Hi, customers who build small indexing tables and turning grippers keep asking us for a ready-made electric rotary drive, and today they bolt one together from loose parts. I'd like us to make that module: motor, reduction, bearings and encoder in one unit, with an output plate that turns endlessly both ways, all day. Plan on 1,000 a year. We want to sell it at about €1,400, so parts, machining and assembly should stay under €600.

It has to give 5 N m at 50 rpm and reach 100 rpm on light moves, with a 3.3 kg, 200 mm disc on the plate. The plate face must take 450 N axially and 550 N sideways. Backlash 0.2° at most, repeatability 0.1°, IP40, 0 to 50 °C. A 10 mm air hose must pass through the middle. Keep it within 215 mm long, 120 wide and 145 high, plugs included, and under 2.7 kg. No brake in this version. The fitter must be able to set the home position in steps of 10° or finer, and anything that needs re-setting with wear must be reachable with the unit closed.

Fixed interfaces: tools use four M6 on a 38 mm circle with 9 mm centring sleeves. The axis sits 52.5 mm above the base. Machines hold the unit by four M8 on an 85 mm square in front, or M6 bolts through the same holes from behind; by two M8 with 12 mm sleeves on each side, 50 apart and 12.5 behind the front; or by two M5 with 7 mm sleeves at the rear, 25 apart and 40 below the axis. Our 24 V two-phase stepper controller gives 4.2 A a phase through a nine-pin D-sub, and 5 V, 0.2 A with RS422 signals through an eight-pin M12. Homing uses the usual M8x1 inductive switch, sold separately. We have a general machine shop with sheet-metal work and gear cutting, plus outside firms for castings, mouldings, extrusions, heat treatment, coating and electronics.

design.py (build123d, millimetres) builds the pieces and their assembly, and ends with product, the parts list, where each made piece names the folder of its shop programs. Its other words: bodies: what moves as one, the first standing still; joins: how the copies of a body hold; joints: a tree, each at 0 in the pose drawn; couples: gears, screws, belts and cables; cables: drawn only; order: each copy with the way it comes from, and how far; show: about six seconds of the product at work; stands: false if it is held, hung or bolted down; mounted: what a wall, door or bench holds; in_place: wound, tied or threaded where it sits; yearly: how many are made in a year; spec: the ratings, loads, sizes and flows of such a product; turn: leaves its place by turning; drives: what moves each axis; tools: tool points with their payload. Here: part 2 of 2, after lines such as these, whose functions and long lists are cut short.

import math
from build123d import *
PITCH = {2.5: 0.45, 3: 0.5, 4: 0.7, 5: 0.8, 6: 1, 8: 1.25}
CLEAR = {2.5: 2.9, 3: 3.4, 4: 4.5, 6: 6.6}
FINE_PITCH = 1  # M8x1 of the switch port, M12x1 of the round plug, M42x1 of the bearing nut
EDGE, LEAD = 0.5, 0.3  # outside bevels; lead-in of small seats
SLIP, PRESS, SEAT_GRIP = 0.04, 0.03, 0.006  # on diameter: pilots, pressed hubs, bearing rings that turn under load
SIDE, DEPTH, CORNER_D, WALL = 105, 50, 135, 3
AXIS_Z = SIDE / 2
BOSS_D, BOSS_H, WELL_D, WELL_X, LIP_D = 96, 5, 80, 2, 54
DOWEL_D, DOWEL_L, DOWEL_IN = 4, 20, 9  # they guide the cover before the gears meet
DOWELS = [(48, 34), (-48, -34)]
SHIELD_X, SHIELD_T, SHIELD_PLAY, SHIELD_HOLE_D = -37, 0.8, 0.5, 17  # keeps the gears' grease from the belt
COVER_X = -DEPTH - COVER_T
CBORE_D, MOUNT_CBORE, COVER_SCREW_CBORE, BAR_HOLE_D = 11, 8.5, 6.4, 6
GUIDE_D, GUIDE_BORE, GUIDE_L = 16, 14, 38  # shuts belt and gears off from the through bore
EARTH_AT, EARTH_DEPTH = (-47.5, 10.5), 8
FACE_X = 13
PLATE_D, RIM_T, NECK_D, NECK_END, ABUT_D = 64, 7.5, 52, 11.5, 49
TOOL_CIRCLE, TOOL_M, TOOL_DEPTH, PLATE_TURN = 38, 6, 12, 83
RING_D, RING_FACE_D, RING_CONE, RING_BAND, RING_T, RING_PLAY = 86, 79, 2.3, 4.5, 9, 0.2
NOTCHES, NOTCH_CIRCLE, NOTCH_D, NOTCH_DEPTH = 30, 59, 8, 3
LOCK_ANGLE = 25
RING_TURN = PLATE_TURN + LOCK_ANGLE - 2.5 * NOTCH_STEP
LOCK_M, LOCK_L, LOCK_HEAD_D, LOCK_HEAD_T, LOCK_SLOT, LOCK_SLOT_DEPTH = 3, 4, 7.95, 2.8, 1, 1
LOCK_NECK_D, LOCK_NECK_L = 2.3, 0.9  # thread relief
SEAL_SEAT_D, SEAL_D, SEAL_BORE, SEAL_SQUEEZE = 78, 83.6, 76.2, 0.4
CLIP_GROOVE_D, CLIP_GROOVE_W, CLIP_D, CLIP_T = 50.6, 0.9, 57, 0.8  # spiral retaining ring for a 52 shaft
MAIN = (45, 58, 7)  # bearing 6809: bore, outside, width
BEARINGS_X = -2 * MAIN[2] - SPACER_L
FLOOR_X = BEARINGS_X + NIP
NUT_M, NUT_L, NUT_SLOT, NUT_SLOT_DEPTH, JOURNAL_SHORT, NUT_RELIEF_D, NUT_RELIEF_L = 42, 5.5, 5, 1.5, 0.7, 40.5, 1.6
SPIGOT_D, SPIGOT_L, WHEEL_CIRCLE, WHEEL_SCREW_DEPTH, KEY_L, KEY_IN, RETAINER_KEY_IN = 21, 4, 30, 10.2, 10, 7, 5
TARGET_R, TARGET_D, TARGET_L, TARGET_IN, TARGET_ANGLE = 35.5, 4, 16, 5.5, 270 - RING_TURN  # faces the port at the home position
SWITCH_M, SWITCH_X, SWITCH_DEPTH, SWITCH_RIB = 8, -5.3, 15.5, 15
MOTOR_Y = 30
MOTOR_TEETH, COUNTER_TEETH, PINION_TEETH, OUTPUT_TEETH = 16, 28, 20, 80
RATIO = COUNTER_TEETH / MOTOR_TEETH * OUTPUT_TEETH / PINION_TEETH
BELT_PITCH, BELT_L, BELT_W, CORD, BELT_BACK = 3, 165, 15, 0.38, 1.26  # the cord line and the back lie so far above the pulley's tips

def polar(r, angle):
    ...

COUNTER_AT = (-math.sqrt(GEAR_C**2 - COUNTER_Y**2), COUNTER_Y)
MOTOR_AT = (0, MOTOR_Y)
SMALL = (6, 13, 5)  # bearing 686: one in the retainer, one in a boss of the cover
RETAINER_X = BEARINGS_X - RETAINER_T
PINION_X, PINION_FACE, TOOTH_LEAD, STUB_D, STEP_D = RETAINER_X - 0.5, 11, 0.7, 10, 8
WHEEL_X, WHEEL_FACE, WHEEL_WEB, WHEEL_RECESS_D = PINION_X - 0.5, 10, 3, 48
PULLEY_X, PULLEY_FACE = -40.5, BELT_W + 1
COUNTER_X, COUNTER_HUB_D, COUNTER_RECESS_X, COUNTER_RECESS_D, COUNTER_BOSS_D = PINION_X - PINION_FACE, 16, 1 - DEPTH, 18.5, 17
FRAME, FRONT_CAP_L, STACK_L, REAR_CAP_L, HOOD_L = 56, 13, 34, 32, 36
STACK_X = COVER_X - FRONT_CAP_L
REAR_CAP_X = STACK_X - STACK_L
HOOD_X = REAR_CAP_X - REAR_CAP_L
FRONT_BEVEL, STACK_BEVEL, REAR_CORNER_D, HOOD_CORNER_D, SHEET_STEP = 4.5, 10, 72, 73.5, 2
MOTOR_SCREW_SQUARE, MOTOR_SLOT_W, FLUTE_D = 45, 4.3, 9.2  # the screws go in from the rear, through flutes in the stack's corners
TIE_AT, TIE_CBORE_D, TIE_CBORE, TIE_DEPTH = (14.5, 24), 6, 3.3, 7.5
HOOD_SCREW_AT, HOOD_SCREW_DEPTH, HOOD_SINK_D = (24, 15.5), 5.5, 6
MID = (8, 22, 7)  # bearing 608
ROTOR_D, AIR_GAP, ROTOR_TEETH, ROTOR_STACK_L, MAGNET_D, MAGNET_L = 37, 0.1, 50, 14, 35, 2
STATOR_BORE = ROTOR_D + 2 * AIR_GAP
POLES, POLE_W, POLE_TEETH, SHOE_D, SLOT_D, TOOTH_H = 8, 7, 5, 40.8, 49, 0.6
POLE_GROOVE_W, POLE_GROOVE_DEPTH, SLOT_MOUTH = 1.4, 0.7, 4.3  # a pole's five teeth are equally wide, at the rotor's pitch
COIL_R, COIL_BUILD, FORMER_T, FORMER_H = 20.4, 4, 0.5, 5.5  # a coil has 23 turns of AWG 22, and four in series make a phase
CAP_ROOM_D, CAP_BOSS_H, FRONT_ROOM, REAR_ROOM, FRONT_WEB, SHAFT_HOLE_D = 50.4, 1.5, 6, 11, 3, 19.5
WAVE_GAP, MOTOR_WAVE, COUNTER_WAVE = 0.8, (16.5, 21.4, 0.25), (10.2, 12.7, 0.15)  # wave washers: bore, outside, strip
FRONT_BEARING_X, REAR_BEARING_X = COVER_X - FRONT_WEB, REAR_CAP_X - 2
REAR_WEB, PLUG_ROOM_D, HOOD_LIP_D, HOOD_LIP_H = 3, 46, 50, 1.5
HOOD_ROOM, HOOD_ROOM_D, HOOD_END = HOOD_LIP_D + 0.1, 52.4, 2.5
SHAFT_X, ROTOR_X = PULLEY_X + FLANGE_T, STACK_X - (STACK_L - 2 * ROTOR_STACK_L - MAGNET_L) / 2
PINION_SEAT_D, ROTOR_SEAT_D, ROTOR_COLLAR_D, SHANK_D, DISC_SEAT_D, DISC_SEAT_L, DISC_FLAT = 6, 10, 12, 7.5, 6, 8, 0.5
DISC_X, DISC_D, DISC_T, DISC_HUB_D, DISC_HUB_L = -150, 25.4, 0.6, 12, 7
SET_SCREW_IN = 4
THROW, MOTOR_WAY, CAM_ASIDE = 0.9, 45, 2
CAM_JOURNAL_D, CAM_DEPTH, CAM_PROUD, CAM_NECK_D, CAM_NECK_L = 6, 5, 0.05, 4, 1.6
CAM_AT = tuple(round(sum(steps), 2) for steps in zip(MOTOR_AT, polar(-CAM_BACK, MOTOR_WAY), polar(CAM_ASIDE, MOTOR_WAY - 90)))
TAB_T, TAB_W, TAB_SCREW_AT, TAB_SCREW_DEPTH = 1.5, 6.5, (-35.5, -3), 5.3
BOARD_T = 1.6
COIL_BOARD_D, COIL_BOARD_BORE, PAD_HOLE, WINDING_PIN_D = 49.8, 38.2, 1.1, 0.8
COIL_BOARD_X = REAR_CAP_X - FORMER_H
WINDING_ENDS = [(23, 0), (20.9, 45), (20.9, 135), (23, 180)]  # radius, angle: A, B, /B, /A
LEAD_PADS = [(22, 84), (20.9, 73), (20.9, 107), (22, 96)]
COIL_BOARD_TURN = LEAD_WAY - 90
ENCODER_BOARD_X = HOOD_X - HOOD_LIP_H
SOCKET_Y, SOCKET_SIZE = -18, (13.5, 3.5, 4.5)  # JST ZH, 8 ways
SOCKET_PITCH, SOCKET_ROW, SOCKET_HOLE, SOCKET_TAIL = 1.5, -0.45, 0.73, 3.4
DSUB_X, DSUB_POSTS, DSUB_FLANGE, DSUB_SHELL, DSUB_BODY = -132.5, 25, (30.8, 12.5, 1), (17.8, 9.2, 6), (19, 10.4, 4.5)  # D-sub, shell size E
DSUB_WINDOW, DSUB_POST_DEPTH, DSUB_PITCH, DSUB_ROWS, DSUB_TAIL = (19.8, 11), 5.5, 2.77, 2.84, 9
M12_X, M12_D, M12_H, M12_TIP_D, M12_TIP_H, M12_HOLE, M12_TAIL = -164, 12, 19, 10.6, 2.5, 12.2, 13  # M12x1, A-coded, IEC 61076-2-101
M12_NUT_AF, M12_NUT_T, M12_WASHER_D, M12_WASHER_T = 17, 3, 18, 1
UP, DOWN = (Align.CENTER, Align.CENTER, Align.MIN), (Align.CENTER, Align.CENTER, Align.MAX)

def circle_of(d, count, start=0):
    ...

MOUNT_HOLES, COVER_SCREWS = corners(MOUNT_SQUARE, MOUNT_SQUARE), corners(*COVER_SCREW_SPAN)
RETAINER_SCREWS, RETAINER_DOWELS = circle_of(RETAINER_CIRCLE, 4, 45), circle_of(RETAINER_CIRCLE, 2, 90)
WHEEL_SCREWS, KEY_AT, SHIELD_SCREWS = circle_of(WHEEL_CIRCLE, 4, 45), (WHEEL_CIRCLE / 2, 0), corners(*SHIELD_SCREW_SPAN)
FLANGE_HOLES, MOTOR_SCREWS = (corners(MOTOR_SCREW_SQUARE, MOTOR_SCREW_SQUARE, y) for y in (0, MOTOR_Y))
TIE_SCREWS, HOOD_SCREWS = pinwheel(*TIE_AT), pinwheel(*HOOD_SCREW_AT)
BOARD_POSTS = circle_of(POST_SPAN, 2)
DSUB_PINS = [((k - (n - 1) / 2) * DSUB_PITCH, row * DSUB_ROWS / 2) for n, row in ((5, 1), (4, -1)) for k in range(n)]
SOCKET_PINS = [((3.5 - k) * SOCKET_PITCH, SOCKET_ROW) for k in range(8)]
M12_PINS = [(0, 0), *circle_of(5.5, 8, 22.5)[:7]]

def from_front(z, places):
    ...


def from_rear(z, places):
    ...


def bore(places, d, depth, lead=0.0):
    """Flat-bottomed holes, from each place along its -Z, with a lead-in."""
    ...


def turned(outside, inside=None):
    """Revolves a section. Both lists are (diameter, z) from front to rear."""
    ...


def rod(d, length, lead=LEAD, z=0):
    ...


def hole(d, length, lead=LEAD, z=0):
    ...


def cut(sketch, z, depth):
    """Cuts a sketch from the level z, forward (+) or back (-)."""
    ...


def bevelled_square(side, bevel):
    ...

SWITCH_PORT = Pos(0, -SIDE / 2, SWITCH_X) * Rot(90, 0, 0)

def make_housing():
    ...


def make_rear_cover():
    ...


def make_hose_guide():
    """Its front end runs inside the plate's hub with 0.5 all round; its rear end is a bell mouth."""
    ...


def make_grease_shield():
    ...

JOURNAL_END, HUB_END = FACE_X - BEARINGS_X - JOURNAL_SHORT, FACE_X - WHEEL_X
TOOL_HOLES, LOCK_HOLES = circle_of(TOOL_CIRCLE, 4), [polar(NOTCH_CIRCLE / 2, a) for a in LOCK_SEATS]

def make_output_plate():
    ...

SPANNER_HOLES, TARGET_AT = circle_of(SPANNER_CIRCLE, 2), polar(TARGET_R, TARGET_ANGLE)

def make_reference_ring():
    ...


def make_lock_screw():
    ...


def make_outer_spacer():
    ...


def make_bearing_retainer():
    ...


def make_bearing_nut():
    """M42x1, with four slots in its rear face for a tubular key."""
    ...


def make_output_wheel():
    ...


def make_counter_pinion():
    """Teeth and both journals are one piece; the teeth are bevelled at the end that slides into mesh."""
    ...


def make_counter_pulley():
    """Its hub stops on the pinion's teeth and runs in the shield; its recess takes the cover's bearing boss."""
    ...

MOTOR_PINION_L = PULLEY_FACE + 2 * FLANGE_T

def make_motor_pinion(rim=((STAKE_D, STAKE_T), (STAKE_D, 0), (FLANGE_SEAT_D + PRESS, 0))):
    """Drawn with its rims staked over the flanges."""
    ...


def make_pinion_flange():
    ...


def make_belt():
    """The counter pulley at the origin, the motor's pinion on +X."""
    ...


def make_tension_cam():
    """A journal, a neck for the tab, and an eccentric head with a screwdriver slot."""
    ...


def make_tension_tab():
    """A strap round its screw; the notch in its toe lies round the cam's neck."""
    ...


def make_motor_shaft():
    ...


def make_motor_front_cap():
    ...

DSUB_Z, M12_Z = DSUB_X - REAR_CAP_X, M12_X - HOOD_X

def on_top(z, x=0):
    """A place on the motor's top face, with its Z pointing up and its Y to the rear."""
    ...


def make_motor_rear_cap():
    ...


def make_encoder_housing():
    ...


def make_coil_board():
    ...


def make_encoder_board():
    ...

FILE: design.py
# ================================================================ bought: stator and rotor
def make_stator_stack():
    step = 360 / ROTOR_TEETH
    with BuildPart() as p:
        with BuildSketch(mode=Mode.PRIVATE) as slots:
            Circle(SLOT_D / 2)
            Circle(SHOE_D / 2, mode=Mode.SUBTRACT)
            with PolarLocations(SLOT_D / 2, POLES):
                Rectangle(SLOT_D / 2, POLE_W, mode=Mode.SUBTRACT)
            with PolarLocations(STATOR_BORE / 2, POLES, 180 / POLES):
                Rectangle(SHOE_D - STATOR_BORE + 2, SLOT_MOUTH)
        with BuildSketch():
            add(bevelled_square(FRAME, STACK_BEVEL))
            Circle(STATOR_BORE / 2, mode=Mode.SUBTRACT)
            add(slots.sketch, mode=Mode.SUBTRACT)
            with PolarLocations(0, POLES):
                with PolarLocations(STATOR_BORE / 2, POLE_TEETH - 1, -step * (POLE_TEETH - 2) / 2, step * (POLE_TEETH - 1)):
                    Rectangle(2 * POLE_GROOVE_DEPTH, POLE_GROOVE_W, mode=Mode.SUBTRACT)
            with Locations(*TIE_SCREWS):
                Circle(CLEAR[3] / 2, mode=Mode.SUBTRACT)
            with Locations(*FLANGE_HOLES):
                Circle(FLUTE_D / 2, mode=Mode.SUBTRACT)
        extrude(amount=-STACK_L)
        with Locations(*[(0, 0, -z) for z in range(SHEET_STEP, STACK_L, SHEET_STEP)]):
            with PolarLocations((FRAME - STACK_BEVEL) / math.sqrt(2), 4, 45):
                Box(0.4, 2 * STACK_BEVEL, 0.4, rotation=(0, 45, 0), mode=Mode.SUBTRACT)
            with Locations(*FLANGE_HOLES):
                Cylinder(FLUTE_D / 2 + 0.15, 0.3, mode=Mode.SUBTRACT)
    return p.part


def make_coil():
    """Wound round the pole on +X; it leaves room for the insulation of its slots."""
    w, h = POLE_W + 2 * FORMER_T, STACK_L + 2 * FORMER_T
    with BuildPart() as p:
        with BuildSketch(Plane.YZ.offset(COIL_R)):
            RectangleRounded(w + 2 * COIL_BUILD, h + 2 * COIL_BUILD, COIL_BUILD)
            Rectangle(w, h, mode=Mode.SUBTRACT)
        extrude(amount=SLOT_D / 2 - COIL_R)
        Cylinder(SLOT_D / 2 - FORMER_T, 2 * h, mode=Mode.INTERSECT)
    return p.part


def make_coil_former():
    with BuildPart() as p:
        with BuildSketch():
            Circle(SLOT_D / 2 + FORMER_T)
            Circle(SLOT_D / 2, mode=Mode.SUBTRACT)
            with PolarLocations(COIL_R - FORMER_T / 2, POLES):
                Rectangle(FORMER_T, POLE_W + COIL_BUILD)
        extrude(amount=FORMER_H)
        with PolarLocations((COIL_R + SLOT_D / 2) / 2, POLES):
            Box(SLOT_D / 2 - COIL_R + 0.2, POLE_W + 2 * FORMER_T, FORMER_T, align=UP)
    return p.part


def make_rotor_stack():
    with BuildPart() as p:
        with BuildSketch():
            Circle(ROTOR_D / 2)
            with PolarLocations(ROTOR_D / 2, ROTOR_TEETH):
                Rectangle(3 * TOOTH_H, 1.2, mode=Mode.SUBTRACT)
            Circle(ROTOR_SEAT_D / 2, mode=Mode.SUBTRACT)
        extrude(amount=-ROTOR_STACK_L)
    return p.part


def make_ring(bore_d, outside, length):
    """A plain ring or pin that stands on z = 0."""
    with BuildPart() as p:
        Cylinder(outside / 2, length, align=UP)
        if bore_d:
            bore([Pos(0, 0, length)], bore_d, length)
    return p.part


def make_wave_washer(bore_d, outside, strip):
    """Three waves, drawn 0.2 higher than its gap."""
    rise = (WAVE_GAP + 0.2 - strip) / 2
    rims = [Edge.make_spline([Vector(*polar(d / 2, a), rise * (1 + math.cos(math.radians(3 * a)))) for a in range(0, 360, 15)], periodic=True) for d in (bore_d, outside)]
    with BuildPart() as p:
        add(Solid.extrude(Face.make_surface_from_curves(*rims), (0, 0, strip)))
    return p.part


def make_code_disc():
    with BuildPart() as p:
        turned([(DISC_D, 0), (DISC_D, -DISC_T), (DISC_HUB_D, -DISC_T), (DISC_HUB_D, -DISC_HUB_L)], hole(DISC_SEAT_D, DISC_HUB_L, 0.2))
        bore([Pos(0, DISC_HUB_D / 2, -SET_SCREW_IN) * Rot(-90, 0, 0)], 3, DISC_HUB_D / 2)
    return p.part


# ================================================================ bought: bearings, seal, fasteners
def make_race(size, outer):
    """One ring of a sealed ball bearing; the outer one carries the seals and the row of balls, the inner one their track"""
    d, outside, w = size
    middle, ball = (d + outside) / 2, 0.28 * (outside - d)
    low, high = middle - 0.6 * ball, middle + 0.6 * ball
    with BuildPart() as p:
        if outer:
            turned([(high, w), *rod(outside, w, z=w), (high, 0)],
                   [(high, w - 0.3), (low + 0.2, w - 0.3), (low + 0.2, w - 0.8), (high, w - 0.8), (high, 0.8), (low + 0.2, 0.8), (low + 0.2, 0.3), (high, 0.3)])
        else:
            turned([(low, w), (low, 0)], hole(d, w, z=w))
        with Locations((0, 0, w / 2)):
            Torus(middle / 2, ball / 2 + (0 if outer else 0.02), mode=Mode.ADD if outer else Mode.SUBTRACT)
    return p.part


def make_lip_seal():
    """Drawn unstretched, with its lip as far into the boss as it is squeezed."""
    reach = FACE_X - RING_BAND - BOSS_H + SEAL_SQUEEZE
    with BuildPart() as p:
        turned([(SEAL_D, 0), (SEAL_D, -2.2), (SEAL_D - 1.4, -2.4), (SEAL_D, -reach + 0.4), (SEAL_D - 0.6, -reach)],
               [(SEAL_BORE, 0), (SEAL_BORE, -2.6), (SEAL_D - 3, -2.6)])
    return p.part


def hex_socket(z, af, depth):
    with BuildSketch(Plane.XY.offset(z)) as s:
        RegularPolygon(af / 2, 6, major_radius=False)
    extrude(s.sketch, amount=-depth, mode=Mode.SUBTRACT)


def shank(m, length, z=0):
    return [(m, z), (m, -length + 0.1 * m), (0.8 * m, -length)]


def make_cap_screw(m, length):
    head, key = {3: (5.5, 2.5), 4: (7, 3), 6: (10, 5)}[m]
    with BuildPart() as p:
        turned([(0.9 * head, m), (head, 0.9 * m), (head, 0), *shank(m, length)])
        hex_socket(m, key, 0.55 * m)
    return p.part


def make_round_screw(m, length, head, height, key=0):
    """Button heads take a hexagon key; pan heads have a cross."""
    with BuildPart() as p:
        turned([(0.5 * head, height), (0.85 * head, 0.65 * height), (head, 0.3 * height), (head, 0), *shank(m, length)])
        if key:
            hex_socket(height, key, 0.6 * height)
        else:
            with Locations((0, 0, height)), PolarLocations(0, 2, angular_range=180):
                Box(m, 0.2 * m, 0.6 * height, align=DOWN, mode=Mode.SUBTRACT)
    return p.part


def make_sunk_screw(m, length, head, key):
    with BuildPart() as p:
        turned([(head, 0), *shank(m, length, (m - head) / 2)])
        hex_socket(0, key, 1.1)
    return p.part


def make_set_screw(m, length):
    with BuildPart() as p:
        turned(shank(m, length))
        hex_socket(0, m / 2, 0.4 * length)
    return p.part


def make_dowel(d, length):
    with BuildPart() as p:
        turned(rod(d, length, 0.1 * d, length))
    return p.part


def hexagon(af, height, z=0):
    """A hexagon with turned-off corners, from z up."""
    with BuildPart(mode=Mode.PRIVATE) as p:
        turned(rod(1.16 * af, height, 0.06 * af, z + height))
        with BuildSketch(Plane.XY.offset(z)):
            RegularPolygon(af / 2, 6, major_radius=False)
        extrude(amount=height, mode=Mode.INTERSECT)
    return p.part


def make_nut(m, af, height):
    with BuildPart() as p:
        add(hexagon(af, height))
        bore([Pos(0, 0, height)], m, height)
    return p.part


# ================================================================ bought: plugs
def d_shape(w, h):
    with BuildSketch(mode=Mode.PRIVATE) as s:
        Trapezoid(w + 0.8, h, 80, rotation=180)
        fillet(s.vertices(), h / 2 - 2)
    return s.sketch


def make_dsub_shell():
    w, h, high = DSUB_SHELL
    with BuildPart() as p:
        with BuildSketch():
            RectangleRounded(*DSUB_FLANGE[:2], 1)
        extrude(amount=DSUB_FLANGE[2])
        extrude(d_shape(w, h), amount=DSUB_FLANGE[2] + high, dir=(0, 0, 1))
        cut(d_shape(w - 0.8, h - 0.8), 0, DSUB_FLANGE[2] + high)
        bore(from_front(DSUB_FLANGE[2], circle_of(DSUB_POSTS, 2)), 3.1, DSUB_FLANGE[2])
        with Locations((0, -h / 2, DSUB_FLANGE[2] + high / 2)):  # grounding dimples
            with GridLocations(4.5, 0, 3, 1):
                Cylinder(0.2, high / 2, mode=Mode.SUBTRACT)
    return p.part


def make_dsub_insert():
    w, h, high = DSUB_SHELL
    with BuildPart() as p:
        with BuildSketch():
            RectangleRounded(*DSUB_BODY[:2], 2.7)
        extrude(amount=-DSUB_BODY[2])
        extrude(d_shape(w - 0.8, h - 0.8), amount=DSUB_FLANGE[2] + high - 0.1, dir=(0, 0, 1))
        cut(d_shape(w - 1, h - 1), DSUB_FLANGE[2], high)
        bore(from_front(DSUB_FLANGE[2], DSUB_PINS), 1, DSUB_TAIL)
    return p.part


def make_contact(d, up, down):
    with BuildPart() as p:
        turned([(0.4 * d, up), (d, up - 0.4 * d), (d, -down)])
    return p.part


def make_dsub_post():
    """Hexagon jack post: UNC 4-40 inside, M3 stud."""
    with BuildPart() as p:
        add(hexagon(5, 5.8))
        turned(shank(3, DSUB_POST_DEPTH))
        bore([Pos(0, 0, 5.8)], 2.85, 4.5, LEAD)
    return p.part


M12_WALL, M12_BODY_BORE = (FRAME - HOOD_ROOM) / 2, 9.6


def make_m12_body():
    top, ridges = M12_H - M12_TIP_H, int(M12_H - M12_TIP_H - M12_WASHER_T - M12_NUT_T - 1)
    thread = [point for k in range(ridges) for point in ((M12_D - 1, top - k * FINE_PITCH), (M12_D, top - (k + 0.4) * FINE_PITCH), (M12_D, top - (k + 0.6) * FINE_PITCH))]
    with BuildPart() as p:
        turned([*thread, (M12_D - 1, top - ridges), (M12_D, top - ridges - 0.4), (M12_D, -M12_WALL), (M12_D + 2, -M12_WALL), (M12_D + 2, -M12_WALL - 2)],
               [(M12_BODY_BORE, top), (M12_BODY_BORE, -M12_WALL - 2)])
    return p.part


def make_m12_insert():
    top, floor = M12_H - M12_TIP_H, M12_H - 9
    with BuildPart() as p:
        turned([(M12_TIP_D, M12_H), (M12_TIP_D, top), (M12_BODY_BORE + PRESS, top), (M12_BODY_BORE + PRESS, 3 - M12_TAIL)])
        bore([Pos(0, 0, M12_H)], 8.3, M12_H - floor, LEAD)
        with Locations((4.1, 0, floor)):  # key of the A coding
            Cylinder(0.65, 8, align=UP)
        bore(from_front(floor, M12_PINS), 0.8, floor + M12_TAIL)
    return p.part


def make_socket():
    w, h, high = SOCKET_SIZE
    with BuildPart() as p:
        Box(w, h, high, align=UP)
        with Locations(*SOCKET_PINS):
            Cylinder(0.25, SOCKET_TAIL, align=DOWN)
        with Locations((0, 0, 1)):
            Box(w - 2, h - 1.2, high, align=UP, mode=Mode.SUBTRACT)
            Box(4, h / 2, high, align=(Align.CENTER, Align.MIN, Align.MIN), mode=Mode.SUBTRACT)
    return p.part


def make_socket_plug():
    w, h, high = SOCKET_SIZE
    with BuildPart() as p:
        Box(w - 2 + PRESS, h - 1.2 + PRESS, high + 1.6, align=UP)
        Box(4, h / 2 + 0.6, high + 1.6, align=(Align.CENTER, Align.MIN, Align.MIN))
    return p.part


# ================================================================ assembly
def at(x, place=(0, 0), turn=0):
    """A piece with its front toward the tool, at the station x."""
    return Pos(x, place[0], place[1] + AXIS_Z) * Plane.YZ.location * Rot(0, 0, turn)


def back(x, place=(0, 0), turn=0):
    """The same, facing the motor end."""
    return at(x, place, turn) * Rot(0, 180, 0)


def point(x, place=(0, 0)):
    return [x, place[0], place[1] + AXIS_Z]


def on_motor(place):
    return place[0], place[1] + MOTOR_Y


def on_coil_board(r, angle):
    return polar(r, angle + COIL_BOARD_TURN)


GEAR_WAY = math.degrees(math.atan2(COUNTER_AT[1], COUNTER_AT[0]))
BELT_WAY = math.degrees(math.atan2(MOTOR_Y - COUNTER_AT[1], -COUNTER_AT[0]))
PINION_TURN = GEAR_WAY + 180 + 180 / PINION_TEETH - (PLATE_TURN - GEAR_WAY) * OUTPUT_TEETH / PINION_TEETH  # a tooth in the wheel's gap
SOCKET_X = ENCODER_BOARD_X - BOARD_T

if __name__ == "__main__":
    plate, ring, spool, motor = at(FACE_X, turn=PLATE_TURN), at(FACE_X, turn=RING_TURN), COUNTER_AT, MOTOR_AT
    dsub, m12 = at(REAR_CAP_X, motor) * on_top(DSUB_Z), at(HOOD_X, motor) * on_top(M12_Z)
    races = {(size, outer): make_race(size, outer) for size in (MAIN, MID, SMALL) for outer in (False, True)}
    main_x, mid_x, small_x = (-MAIN[2], BEARINGS_X), (FRONT_BEARING_X - MID[2], REAR_BEARING_X - MID[2]), (RETAINER_X, -DEPTH - SMALL[2])
    flange, coil, former, rotor = make_pinion_flange(), make_coil(), make_coil_former(), make_rotor_stack()
    dowel, key, post, winding_pin = make_dowel(DOWEL_D, DOWEL_L), make_dowel(DOWEL_D, KEY_L), make_dsub_post(), make_ring(0, WINDING_PIN_D, 4)
    dsub_pin, m12_pin = make_contact(1, DSUB_SHELL[2], DSUB_TAIL), make_contact(0.8, M12_H - 2.5, M12_TAIL)
    cover_screw, wheel_screw, retainer_screw, tie_screw = make_cap_screw(6, 20), make_cap_screw(4, 12), make_cap_screw(4, 14), make_cap_screw(3, 50)
    motor_screw, board_screw, hood_screw = make_cap_screw(4, 20), make_round_screw(2.5, 6, 5, 2.1), make_sunk_screw(2.5, 40, 5.6, 1.5)
    earth_washer, shield_screw = make_ring(4.3, 9, 0.8), make_round_screw(3, 6, 5.7, 1.65, 2)
    assembly = Compound(children=[
        at(0) * make_housing(),  # Housing-1
        at(-DEPTH) * make_rear_cover(),  # Rear cover-1
        *[at(-DEPTH - DOWEL_L + DOWEL_IN, place) * dowel for place in DOWELS],  # Cover dowel
        *[back(COVER_X + COVER_SCREW_CBORE, place, 30) * cover_screw for place in COVER_SCREWS],  # Cover screw
        plate * make_output_plate(),  # Output plate-1
        ring * make_reference_ring(),  # Reference ring-1
        ring * Pos(*TARGET_AT, TARGET_IN - TARGET_L - RING_T) * make_dowel(TARGET_D, TARGET_L),  # Reference target-1
        plate * Pos(*LOCK_HOLES[0], -NOTCH_DEPTH) * Rot(0, 0, LOCK_ANGLE + 7) * make_lock_screw(),  # Lock screw-1
        at(FACE_X - RING_BAND) * make_lip_seal(),  # Lip seal-1
        at(FACE_X - RING_T - CLIP_T) * make_ring(CLIP_GROOVE_D, CLIP_D, CLIP_T),  # Retaining ring-1
        *[at(x) * races[MAIN, False] for x in main_x],  # Output bearing inner ring
        *[at(x) * races[MAIN, True] for x in main_x],  # Output bearing outer ring
        at(-MAIN[2]) * make_outer_spacer(),  # Outer spacer-1
        *[at(FLOOR_X + RETAINER_KEY_IN - KEY_L, place) * key for place in RETAINER_DOWELS],  # Retainer dowel
        at(BEARINGS_X) * make_bearing_retainer(),  # Bearing retainer-1
        *[back(RETAINER_X, place) * retainer_screw for place in RETAINER_SCREWS],  # Retainer screw
        at(BEARINGS_X, turn=PLATE_TURN) * make_bearing_nut(),  # Bearing nut-1
        at(WHEEL_X, turn=PLATE_TURN) * make_output_wheel(),  # Output wheel-1
        plate * Pos(*KEY_AT, KEY_IN - KEY_L - HUB_END) * key,  # Wheel dowel-1
        *[at(WHEEL_X, turn=PLATE_TURN) * place * wheel_screw for place in from_rear(-WHEEL_WEB, WHEEL_SCREWS)],  # Wheel screw
        at(SHIELD_X) * make_grease_shield(),  # Grease shield-1
        *[back(SHIELD_X - SHIELD_T, place) * shield_screw for place in SHIELD_SCREWS],  # Shield screw
        at(COVER_X + GUIDE_L) * make_hose_guide(),  # Hose guide-1
        at(0) * SWITCH_PORT * make_set_screw(SWITCH_M, 8),  # Blanking screw-1
        at(PINION_X, spool, PINION_TURN) * make_counter_pinion(),  # Counter pinion-1
        at(COUNTER_X, spool, BELT_WAY) * make_counter_pulley(),  # Counter pulley-1
        *[at(x, spool) * races[SMALL, False] for x in small_x],  # Counter bearing inner ring
        *[at(x, spool) * races[SMALL, True] for x in small_x],  # Counter bearing outer ring
        back(small_x[1], spool) * make_wave_washer(*COUNTER_WAVE),  # Counter wave washer-1
        at(COVER_X + CAM_DEPTH, CAM_AT, MOTOR_WAY) * make_tension_cam(),  # Tension cam-1
        at(COVER_X - CAM_PROUD, TAB_SCREW_AT) * make_tension_tab(),  # Tension tab-1
        back(COVER_X - CAM_PROUD - TAB_T, TAB_SCREW_AT) * make_cap_screw(3, 6),  # Tab screw-1
        *[back(COVER_X - 0.8 * k, EARTH_AT) * earth_washer for k in range(2)],  # Earth washer
        back(COVER_X - 1.6, EARTH_AT) * make_round_screw(4, 8, 8, 3.1),  # Earth screw-1
        at(PULLEY_X - (PULLEY_FACE - BELT_W) / 2, spool, BELT_WAY) * make_belt(),  # Motor belt-1
        at(SHAFT_X, motor, BELT_WAY + 180 / MOTOR_TEETH) * make_motor_pinion(),  # Motor pinion-1
        at(SHAFT_X, motor) * flange,  # Pinion flange-1
        back(SHAFT_X - MOTOR_PINION_L, motor) * flange,  # Pinion flange-2
        at(SHAFT_X, motor) * make_motor_shaft(),  # Motor shaft-1
        at(ROTOR_X, motor) * rotor,  # Rotor stack-1
        at(ROTOR_X - ROTOR_STACK_L - MAGNET_L, motor, 180 / ROTOR_TEETH) * rotor,  # Rotor stack-2
        back(ROTOR_X - ROTOR_STACK_L, motor) * make_ring(ROTOR_SEAT_D + 0.2, MAGNET_D, MAGNET_L),  # Rotor magnet-1
        *[at(x, motor) * races[MID, False] for x in mid_x],  # Motor bearing inner ring
        *[at(x, motor) * races[MID, True] for x in mid_x],  # Motor bearing outer ring
        back(mid_x[1], motor) * make_wave_washer(*MOTOR_WAVE),  # Wave washer-1
        at(COVER_X, motor) * make_motor_front_cap(),  # Motor front cap-1
        *[back(STACK_X, place) * motor_screw for place in MOTOR_SCREWS],  # Motor screw
        at(STACK_X, motor) * make_stator_stack(),  # Stator stack-1
        *[at(STACK_X - STACK_L / 2, motor, 360 / POLES * k) * coil for k in range(POLES)],  # Stator coil
        at(STACK_X, motor) * former,  # Coil former-1
        back(REAR_CAP_X, motor) * former,  # Coil former-2
        *[back(REAR_CAP_X - FORMER_T - COIL_BUILD, on_motor(on_coil_board(*end))) * winding_pin for end in WINDING_ENDS],  # Winding pin
        back(COIL_BOARD_X, motor, COIL_BOARD_TURN) * make_coil_board(),  # Coil board-1
        at(REAR_CAP_X, motor) * make_motor_rear_cap(),  # Motor rear cap-1
        *[at(COVER_X - TIE_CBORE, on_motor(place)) * tie_screw for place in TIE_SCREWS],  # Tie screw
        dsub * make_dsub_shell(),  # D-sub shell-1
        dsub * make_dsub_insert(),  # D-sub insert-1
        *[dsub * Pos(*place) * dsub_pin for place in DSUB_PINS],  # D-sub pin
        *[dsub * place * Rot(0, 0, 30) * post for place in from_front(DSUB_FLANGE[2], circle_of(DSUB_POSTS, 2))],  # D-sub post
        back(ENCODER_BOARD_X, motor) * make_encoder_board(),  # Encoder board-1
        *[back(SOCKET_X, on_motor(place)) * board_screw for place in BOARD_POSTS],  # Board screw
        back(SOCKET_X, on_motor((0, SOCKET_Y))) * make_socket(),  # Encoder socket-1
        back(SOCKET_X - 1, on_motor((0, SOCKET_Y))) * make_socket_plug(),  # Encoder lead plug-1
        at(DISC_X, motor) * make_code_disc(),  # Code disc-1
        at(DISC_X - SET_SCREW_IN, on_motor((0, DISC_SEAT_D / 2 - DISC_FLAT + 3))) * Rot(-90, 0, 0) * make_set_screw(3, 3),  # Disc set screw-1
        at(HOOD_X, motor) * make_encoder_housing(),  # Encoder housing-1
        *[back(HOOD_X - HOOD_L + (HOOD_SINK_D - 5.6) / 2, on_motor(place)) * hood_screw for place in HOOD_SCREWS],  # Encoder housing screw
        m12 * make_m12_body(),  # M12 plug body-1
        m12 * make_m12_insert(),  # M12 plug insert-1
        *[m12 * Pos(*place) * m12_pin for place in M12_PINS],  # M12 plug pin
        m12 * make_ring(M12_D, M12_WASHER_D, M12_WASHER_T),  # M12 washer-1
        m12 * Pos(0, 0, M12_WASHER_T) * Rot(0, 0, 30) * make_nut(M12_D, M12_NUT_AF, M12_NUT_T),  # M12 nut-1
    ])


# ================================================================ product
def made(folder, material, finish, **more):
    return {"folder": folder, "material": material, "finish": finish, **more}


def bought(name, material, finish, grams, **more):
    return {"bought": name, "material": material, "finish": finish, "grams": grams, **more}


def thread(male, d, pitch, z0, z1, place=(0, 0)):
    return {"male": male, "d": d, "pitch": pitch, "from": [*place, z0], "to": [*place, z1]}


def copies(name, count):
    return [f"{name}-{k + 1}" for k in range(count)]


def put(names, way=None, travel=60):
    return {"put": [names] if isinstance(names, str) else names, **({"from": way, "travel": travel} if way else {})}


def bearing(name, k):
    return [f"{name} bearing inner ring-{k}", f"{name} bearing outer ring-{k}"]


ALU, ANODISED, MOTOR_GREY = "aluminium 6061-T6", "anodised aluminium", "#c6c7c9 paint"
FREE_STEEL, GEAR_STEEL, STAINLESS = "free-cutting steel 11SMnPb30", "alloy steel 42CrMo4", "stainless steel 303"
STATOR = "wound stator for a 56 mm two-phase hybrid stepper motor, 1.8 deg, 24 V 4.2 A, 1.2 N m, class B"
ROTOR = "magnetised rotor pack for a 56 mm hybrid stepper, 2 x 50 teeth"
DSUB, M12 = "D-sub plug DE-9 male, crimp contacts, 5 A", "M12 panel plug, 8 pins, A-coded, 2 A"
FRONT, REAR, ABOVE, BELOW = [1, 0, 0], [-1, 0, 0], [0, 0, 1], [0, 0, -1]
STATOR_PARTS = ["Stator stack-1", *copies("Stator coil", POLES), *copies("Coil former", 2), *copies("Winding pin", 4)]

ROTOR_PARTS = [*copies("Rotor stack", 2), "Rotor magnet-1"]
# the encoder lead: how far behind its plug, where, and heading which way
SPARE_TURN = [(1, (10, -18), 0), (5, (21, -7), 90), (9, (10, 4), 180), (10, (-10, 4), 180), (7, (-21, -7), 270), (3, (-11, -18), 0), (0, (0, -7), 90)]
# the motor leads: how far behind the D-sub's middle each lies in its spare turn, and the radius of that turn
LEAD_LAYERS, LEAD_TURN_R = (2, 4, -2, 0), 12
MOTOR_RUNNING, MOTOR_PEAK = 0.85, 1.2  # N m: at 350 rpm, and at low speed under closed-loop control, where it equals the holding torque
EFFICIENCY, DRAG, PEAK_RPM = 0.9, 0.3, 100  # of belt and gears; N m of the lip seal and the preloaded bearings; of the plate
RATED_TORQUE, PEAK_TORQUE = (round(torque * RATIO * EFFICIENCY - DRAG, 1) for torque in (MOTOR_RUNNING, MOTOR_PEAK))


def motor_lead(pad, pin, layer):
    """From its pad through the web and once round the shaft to its contact, which so reaches 60 out of the window."""
    way = [(COIL_BOARD_X - BOARD_T, on_coil_board(*pad), REAR), (REAR_CAP_X - REAR_ROOM - REAR_WEB, on_coil_board(*pad), REAR),
           *[(DSUB_X - layer, polar(LEAD_TURN_R, angle), [0, *polar(1, angle + 90)]) for angle in (200, 270, 350)],
           (DSUB_X + DSUB_ROWS / 2, (pin[0], FRAME / 2 - DSUB_TAIL), ABOVE)]
    return [["frame", point(x, on_motor(place)), heading] for x, place, heading in way]


product = {
    "name": "Electric rotary drive, size 32",
    "yearly": 1000,
    "pieces": {
        "Housing": made("housing", ALU, ANODISED),
        "Rear cover": made("rear_cover", ALU, ANODISED),
        "Hose guide": made("hose_guide", ALU, "aluminium"),
        "Output plate": made("output_plate", ALU, ANODISED, threads=[
            thread(True, NUT_M, FINE_PITCH, -HUB_END, -JOURNAL_END - NUT_RELIEF_L), *[thread(False, LOCK_M, PITCH[LOCK_M], -NOTCH_DEPTH, -RIM_T, place) for place in LOCK_HOLES]]),
        "Reference ring": made("reference_ring", ALU, ANODISED),
        "Lock screw": made("lock_screw", STAINLESS, "stainless steel", threads=[thread(True, LOCK_M, PITCH[LOCK_M], -LOCK_NECK_L, -LOCK_L)]),
        "Outer spacer": made("outer_spacer", ALU, "aluminium"),
        "Bearing retainer": made("bearing_retainer", ALU, "aluminium"),
        "Bearing nut": made("bearing_nut", FREE_STEEL, "blackened steel", threads=[thread(False, NUT_M, FINE_PITCH, 0, -NUT_L)]),
        "Output wheel": made("output_wheel", GEAR_STEEL, "blackened steel"),
        "Counter pinion": made("counter_pinion", GEAR_STEEL, "blackened steel"),
        "Counter pulley": made("counter_pulley", ALU, ANODISED),
        "Grease shield": made("grease_shield", ALU, "aluminium"),
        "Tension cam": made("tension_cam", STAINLESS, "stainless steel"),
        "Tension tab": made("tension_tab", "phosphor bronze", "phosphor bronze"),
        "Motor pinion": made("motor_pinion", ALU, ANODISED, set=True),
        "Pinion flange": made("pinion_flange", FREE_STEEL, "blackened steel"),
        "Motor shaft": made("motor_shaft", STAINLESS, "stainless steel"),
        "Motor front cap": made("motor_front_cap", ALU, MOTOR_GREY),
        "Motor rear cap": made("motor_rear_cap", ALU, MOTOR_GREY),
        "Encoder housing": made("encoder_housing", ALU, MOTOR_GREY),
        "Coil board": made("coil_board", "FR4", "green"),
        "Encoder board": made("encoder_board", "FR4", "green"),
        "Stator stack": bought(STATOR, "electrical steel M400-50A", MOTOR_GREY, 315),
        "Stator coil": bought(STATOR, "copper", "copper", 7),
        "Coil former": bought(STATOR, "PA6-GF30", "white plastic", 1),
        "Winding pin": bought(STATOR, "copper", "tin", 0.02),
        "Rotor stack": bought(ROTOR, "electrical steel M400-50A", "steel", 101),
        "Rotor magnet": bought(ROTOR, "NdFeB", "nickel", 13),
        "Output bearing inner ring": bought("ball bearing 6809-2RS 45x58x7", "bearing steel 100Cr6", "steel", 16),
        "Output bearing outer ring": bought("ball bearing 6809-2RS 45x58x7", "bearing steel 100Cr6", "steel", 24),
        "Counter bearing inner ring": {"bought": "BEARING 686"},
        "Counter bearing outer ring": {"bought": "BEARING 686"},
        "Motor bearing inner ring": {"bought": "BEARING 608"},
        "Motor bearing outer ring": {"bought": "BEARING 608"},
        "Wave washer": bought("wave spring washer for a 22 mm bearing seat, 1.6 free", "spring steel", "blackened steel", 0.3, flexible=True),
        "Counter wave washer": bought("wave spring washer for a 13 mm bearing seat, 1.3 free", "spring steel", "blackened steel", 0.05, flexible=True),
        "Motor belt": bought("toothed belt 165-3GT-15, glass cord", "rubber CR", "black rubber", 6.5),
        "Lip seal": bought("axial lip seal for a 78 mm seat, 84 outside, 4 high", "rubber NBR", "black rubber", 2.5),
        "Retaining ring": bought("spiral retaining ring for a 52 mm shaft", "stainless spring steel 301", "stainless steel", 3.4, flexible=True),
        "Code disc": bought("reflective encoder code disc with hub, 500 lines and an index track", ALU, "aluminium", 2.3,
                            threads=[{"male": False, "d": 3, "pitch": 0.5, "from": [0, DISC_HUB_D / 2, -SET_SCREW_IN], "to": [0, DISC_SEAT_D / 2, -SET_SCREW_IN]}]),
        "D-sub shell": bought(DSUB, "steel DC01", "nickel", 3),
        "D-sub insert": bought(DSUB, "PBT-GF30", "black plastic", 1.5),
        "D-sub pin": bought(DSUB, "brass C360", "tin", 0.1),
        "D-sub post": bought("D-sub jack post, UNC 4-40 with M3 stud", "brass C360", "nickel", 1.1, threads=[thread(True, 3, 0.5, 0, -DSUB_POST_DEPTH)]),
        "M12 plug body": bought(M12, "brass C360", "nickel", 7, threads=[thread(True, M12_D, FINE_PITCH, M12_H - M12_TIP_H, 0)]),
        "M12 plug insert": bought(M12, "PA6-GF30", "black plastic", 2),
        "M12 plug pin": bought(M12, "brass C360", "gold", 0.1),
        "M12 washer": bought("plastic washer 12 x 18 x 1", "PA6", "black plastic", 0.2),
        "M12 nut": bought("panel nut M12x1, 17 across flats", "brass C360", "nickel", 3.4, threads=[thread(False, M12_D, FINE_PITCH, 0, M12_NUT_T)]),
        "Encoder socket": bought("board socket JST ZH B8B-ZR, 8 ways, 1 A", "PA6-GF30", "ivory plastic", 0.3),
        "Encoder lead plug": bought("crimp plug JST ZHR-8, 8 ways, 1 A", "PBT-GF30", "white plastic", 0.2),
        "Reference target": {"bought": "ISO2338 4x16"},
        "Cover dowel": {"bought": "ISO2338 4x20"},
        "Retainer dowel": {"bought": "ISO2338 4x10"},
        "Wheel dowel": {"bought": "ISO2338 4x10"},
        "Cover screw": {"bought": "ISO4762 M6x20", "finish": "zinc steel"},
        "Wheel screw": {"bought": "ISO4762 M4x12"},
        "Retainer screw": {"bought": "ISO4762 M4x14"},
        "Shield screw": {"bought": "ISO7380 M3x6"},
        "Tie screw": {"bought": "ISO4762 M3x50"},
        "Tab screw": {"bought": "ISO4762 M3x6", "finish": "zinc steel"},
        "Motor screw": {"bought": "ISO4762 M4x20", "finish": "zinc steel"},
        "Earth screw": {"bought": "ISO7045 M4x8"},
        "Board screw": {"bought": "ISO7045 M2.5x6"},
        "Encoder housing screw": {"bought": "ISO10642 M2.5x40"},
        "Disc set screw": {"bought": "ISO4026 M3x3"},
        "Blanking screw": bought("screw plug DIN 906 M8x1", "bolt steel 23MnB4", "zinc steel", 2.5, threads=[thread(True, SWITCH_M, FINE_PITCH, 0, -8)]),
        "Earth washer": {"bought": "ISO7089 M4"},
    },
    "bodies": {
        "frame": ["Housing-1"],
        "plate": ["Output plate-1", "Reference ring-1", "Reference target-1", "Lock screw-1", "Lip seal-1", "Retaining ring-1", *copies("Output bearing inner ring", 2),
                  "Bearing nut-1", "Output wheel-1", "Wheel dowel-1", *copies("Wheel screw", 4)],
        "spool": ["Counter pinion-1", "Counter pulley-1", *copies("Counter bearing inner ring", 2)],
        "rotor": ["Motor shaft-1", *ROTOR_PARTS, *copies("Motor bearing inner ring", 2), "Motor pinion-1", *copies("Pinion flange", 2), "Code disc-1", "Disc set screw-1"],
    },
    # All inside screws and the bearing nut go in with medium thread locker; the blanking screw wedges on its taper thread
    "joins": [
        ["Hose guide-1", "Rear cover-1", "glue"],
        *[[name, "Housing-1", "press"] for name in copies("Cover dowel", 2) + copies("Retainer dowel", 2)],
        ["Reference target-1", "Reference ring-1", "press"],
        ["Wheel dowel-1", "Output plate-1", "press"],
        *[[name, "Output plate-1", "press"] for name in copies("Output bearing inner ring", 2)],
        ["Counter pinion-1", "Counter pulley-1", "press"],  # on a knurl
        *[[name, "Counter pinion-1", "press"] for name in copies("Counter bearing inner ring", 2)],
        ["Motor pinion-1", "Motor shaft-1", "press"],  # on a knurl
        *[[name, "Motor shaft-1", "press"] for name in [*copies("Rotor stack", 2), *copies("Motor bearing inner ring", 2)]],
        *[["Motor pinion-1", name, "stake"] for name in copies("Pinion flange", 2)],
        *[[name, "Coil board-1", "solder"] for name in copies("Winding pin", 4)],
        ["M12 plug insert-1", "M12 plug body-1", "press"],
        ["Encoder socket-1", "Encoder board-1", "solder"],
        ["Encoder lead plug-1", "Encoder socket-1", "press"],  # a friction lock that pulls apart by hand
    ],
    "joints": [
        {"name": "turn", "type": "hinge", "on": "frame", "moves": "plate", "at": point(FACE_X), "axis": FRONT},
        {"name": "countershaft", "type": "hinge", "on": "frame", "moves": "spool", "at": point(COUNTER_X, COUNTER_AT), "axis": FRONT},
        {"name": "motor", "type": "hinge", "on": "frame", "moves": "rotor", "at": point(STACK_X, MOTOR_AT), "axis": FRONT},
    ],
    "couples": [
        {"follows": "countershaft", "drive": "turn", "between": ["Counter pinion-1", "Output wheel-1"], "ratio": -OUTPUT_TEETH / PINION_TEETH},
        {"follows": "motor", "drive": "countershaft", "between": ["Motor pinion-1", "Counter pulley-1"], "belt": "Motor belt-1", "ratio": COUNTER_TEETH / MOTOR_TEETH},
    ],
    "drives": [{"joint": "turn", "by": ["Stator stack-1", "Rotor stack-1"], "rated": RATED_TORQUE, "peak": PEAK_TORQUE, "speed": PEAK_RPM * 360 / 60, "brake": False}],
    "tools": [{"on": "Output plate-1", "at": point(FACE_X), "payload_kg": 3.3}],
    # The controller stands in a cabinet of its own with the fuses; its safe-torque-off input is the stop circuit and cuts both phases.
    # Motor rail: 24 V from the controller's chopper, 4.2 A a phase -> D-sub pins 6 to 9 -> four 0.5 mm2 leads -> coil board -> winding pins.
    # Encoder rail: 5 V, 0.2 A from the controller -> M12 plug -> eight-core lead -> encoder board; A, B and index go back as RS422 pairs.
    # The controller homes on the reference switch and then on the index. That switch is sold apart, with a lead of its own; its port is blanked.
    # Earth: a ring lug between the two washers of the earth screw. There is no brake and no fan, and no cable crosses the joint.
    "cables": [
        *[{"d": 1.4, "finish": colour + " plastic", "through": motor_lead(pad, DSUB_PINS[pin], layer)}
          for colour, pad, pin, layer in zip(("red", "blue", "green", "black"), LEAD_PADS, (7, 8, 5, 6), LEAD_LAYERS)],
        # one spare turn lies in the encoder housing, so that this comes off far enough to pull the plug
        {"d": 3, "finish": "grey plastic", "through": [
            ["frame", point(SOCKET_X - SOCKET_SIZE[2] - 2.6, on_motor((0, SOCKET_Y))), REAR],
            *[["frame", point(M12_X - behind, on_motor(place)), [0, *polar(1, heading)]] for behind, place, heading in SPARE_TURN],
            ["frame", point(M12_X, on_motor((0, FRAME / 2 - M12_TAIL))), ABOVE]]},
    ],
    "order": [
        put("Housing-1"),
        put(copies("Retainer dowel", 2) + copies("Cover dowel", 2), REAR, 45),
        put("Blanking screw-1", BELOW, 15),
        put(bearing("Output", 1), REAR),
        {"group": "plate", "steps": [
            put("Reference ring-1"),
            put("Reference target-1", REAR, 15),
            put("Lip seal-1", REAR, 20),
            put("Output plate-1", FRONT),
            {"put": ["Retaining ring-1"], "in_place": "wound"},
            put("Lock screw-1", FRONT, 15),
            put("Wheel dowel-1", REAR, 20)]},
        put("@plate", FRONT),  # a sleeve backs the inner ring
        put("Outer spacer-1", REAR),  # faced to the measured seat and bearings
        put(bearing("Output", 2), REAR),
        put("Bearing retainer-1", REAR),
        put(copies("Retainer screw", 4), REAR),
        put("Bearing nut-1", REAR),  # run up until the plate's drag has risen by 0.05 N m
        put("Output wheel-1", REAR),  # its teeth are greased for life
        put(copies("Wheel screw", 4), REAR),
        put("Grease shield-1", REAR, 30),
        put(copies("Shield screw", 4), REAR, 30),
        {"group": "cover", "steps": [
            put("Rear cover-1"),
            put("Hose guide-1", REAR, 45),
            put("Tension cam-1", REAR, 15),
            put("Tension tab-1", BELOW, 55),
            put("Tab screw-1", REAR, 15),
            {"group": "motor", "steps": [
                put(STATOR_PARTS),
                put("Coil board-1", REAR, 15),
                put("Motor front cap-1", FRONT, 20),
                {"group": "rotor", "steps": [
                    put("Motor shaft-1"),
                    put(ROTOR_PARTS, REAR, 90),
                    put(bearing("Motor", 1), FRONT, 45),
                    put(bearing("Motor", 2), REAR),
                    # pressed on warm while the bare shaft can be backed up, so that no force goes through the bearings
                    {"group": "pinion", "steps": [put("Motor pinion-1"), put("Pinion flange-1", FRONT, 10), put("Pinion flange-2", REAR, 10)]},
                    put("@pinion", FRONT, 25)]},
                put("@rotor", REAR, 90),
                {"group": "rear cap", "steps": [put("Motor rear cap-1"), put("Wave washer-1", FRONT, 20)]},  # grease keeps the washer in its seat
                put("@rear cap", REAR),
                put(copies("Tie screw", 4), FRONT),
                # the leads hang out of the window, and their crimped contacts click into the insert before it goes in
                put(["D-sub shell-1", "D-sub insert-1", *copies("D-sub pin", 9)], ABOVE, 20),
                put(copies("D-sub post", 2), ABOVE, 15),
                {"group": "encoder", "steps": [put("Encoder board-1"), put("Encoder socket-1", REAR, 10)]},
                put("@encoder", REAR, 30),
                put(copies("Board screw", 2), REAR, 20),
                put("Code disc-1", REAR, 20),
                put("Disc set screw-1", ABOVE, 30),
                put("Encoder lead plug-1", REAR, 15),
                {"group": "hood", "steps": [
                    put("Encoder housing-1"),
                    {"put": ["M12 plug body-1", "M12 plug insert-1", *copies("M12 plug pin", 8)], "path": [[0, 0, -26], [40, 0, 0]]},
                    put("M12 washer-1", ABOVE, 25),
                    put("M12 nut-1", ABOVE, 25)]},
                put("@hood", REAR, 30),
                put(copies("Encoder housing screw", 4), REAR)]},
            put("@motor", REAR, 35),
            *[{"put": [name], "path": [[-22, 0, 0], [0, *place]]} for name, place in zip(copies("Motor screw", 4), FLANGE_HOLES)],
            put("Counter wave washer-1", FRONT, 15),
            # in the open, with the motor slid toward the countershaft: over the pinion's flange, and loose round the cover's boss
            {"put": ["Motor belt-1"], "in_place": "threaded"},
            {"group": "spool", "steps": [
                put("Counter pinion-1"),
                put("Counter pulley-1", REAR, 25),
                put(bearing("Counter", 1), FRONT, 15),
                put(bearing("Counter", 2), REAR, 15)]},
            put("@spool", FRONT, 30)]},  # its pulley has no flanges and slides into the slack belt
        put("@cover", REAR, 55),  # the plate is rocked until the teeth slide into mesh
        # Then, from outside: the cam is turned until the belt pulls 80 N a span, and the motor screws and the tab's screw are tightened.
        put(copies("Cover screw", 4), REAR, 30),
        put("Earth washer-1", REAR, 15),
        put("Earth washer-2", REAR, 15),
        put("Earth screw-1", REAR, 15),
    ],
    "show": [
        {"move": {"turn": 90}, "seconds": 0.8},
        {"move": {"turn": 180}, "seconds": 0.8},
        {"move": {"turn": 270}, "seconds": 0.8},
        {"move": {"turn": 360}, "seconds": 0.8},
        {"move": {"turn": -90}, "seconds": 2},
        {"move": {"turn": 0}, "seconds": 0.8},
    ],
    "stands": False,
    "mounted": ["Housing-1"],
    "spec": {
        "grams": 2200, "volts": 24, "ip": 40,
        "loads": [{"on": "Output plate-1", "newtons": 450, "way": REAR, "at": point(FACE_X)},
                  {"on": "Output plate-1", "newtons": 550, "way": BELOW, "at": point(FACE_X)},
                  {"joint": "turn", "newton_metres": RATED_TORQUE}],
    },
}
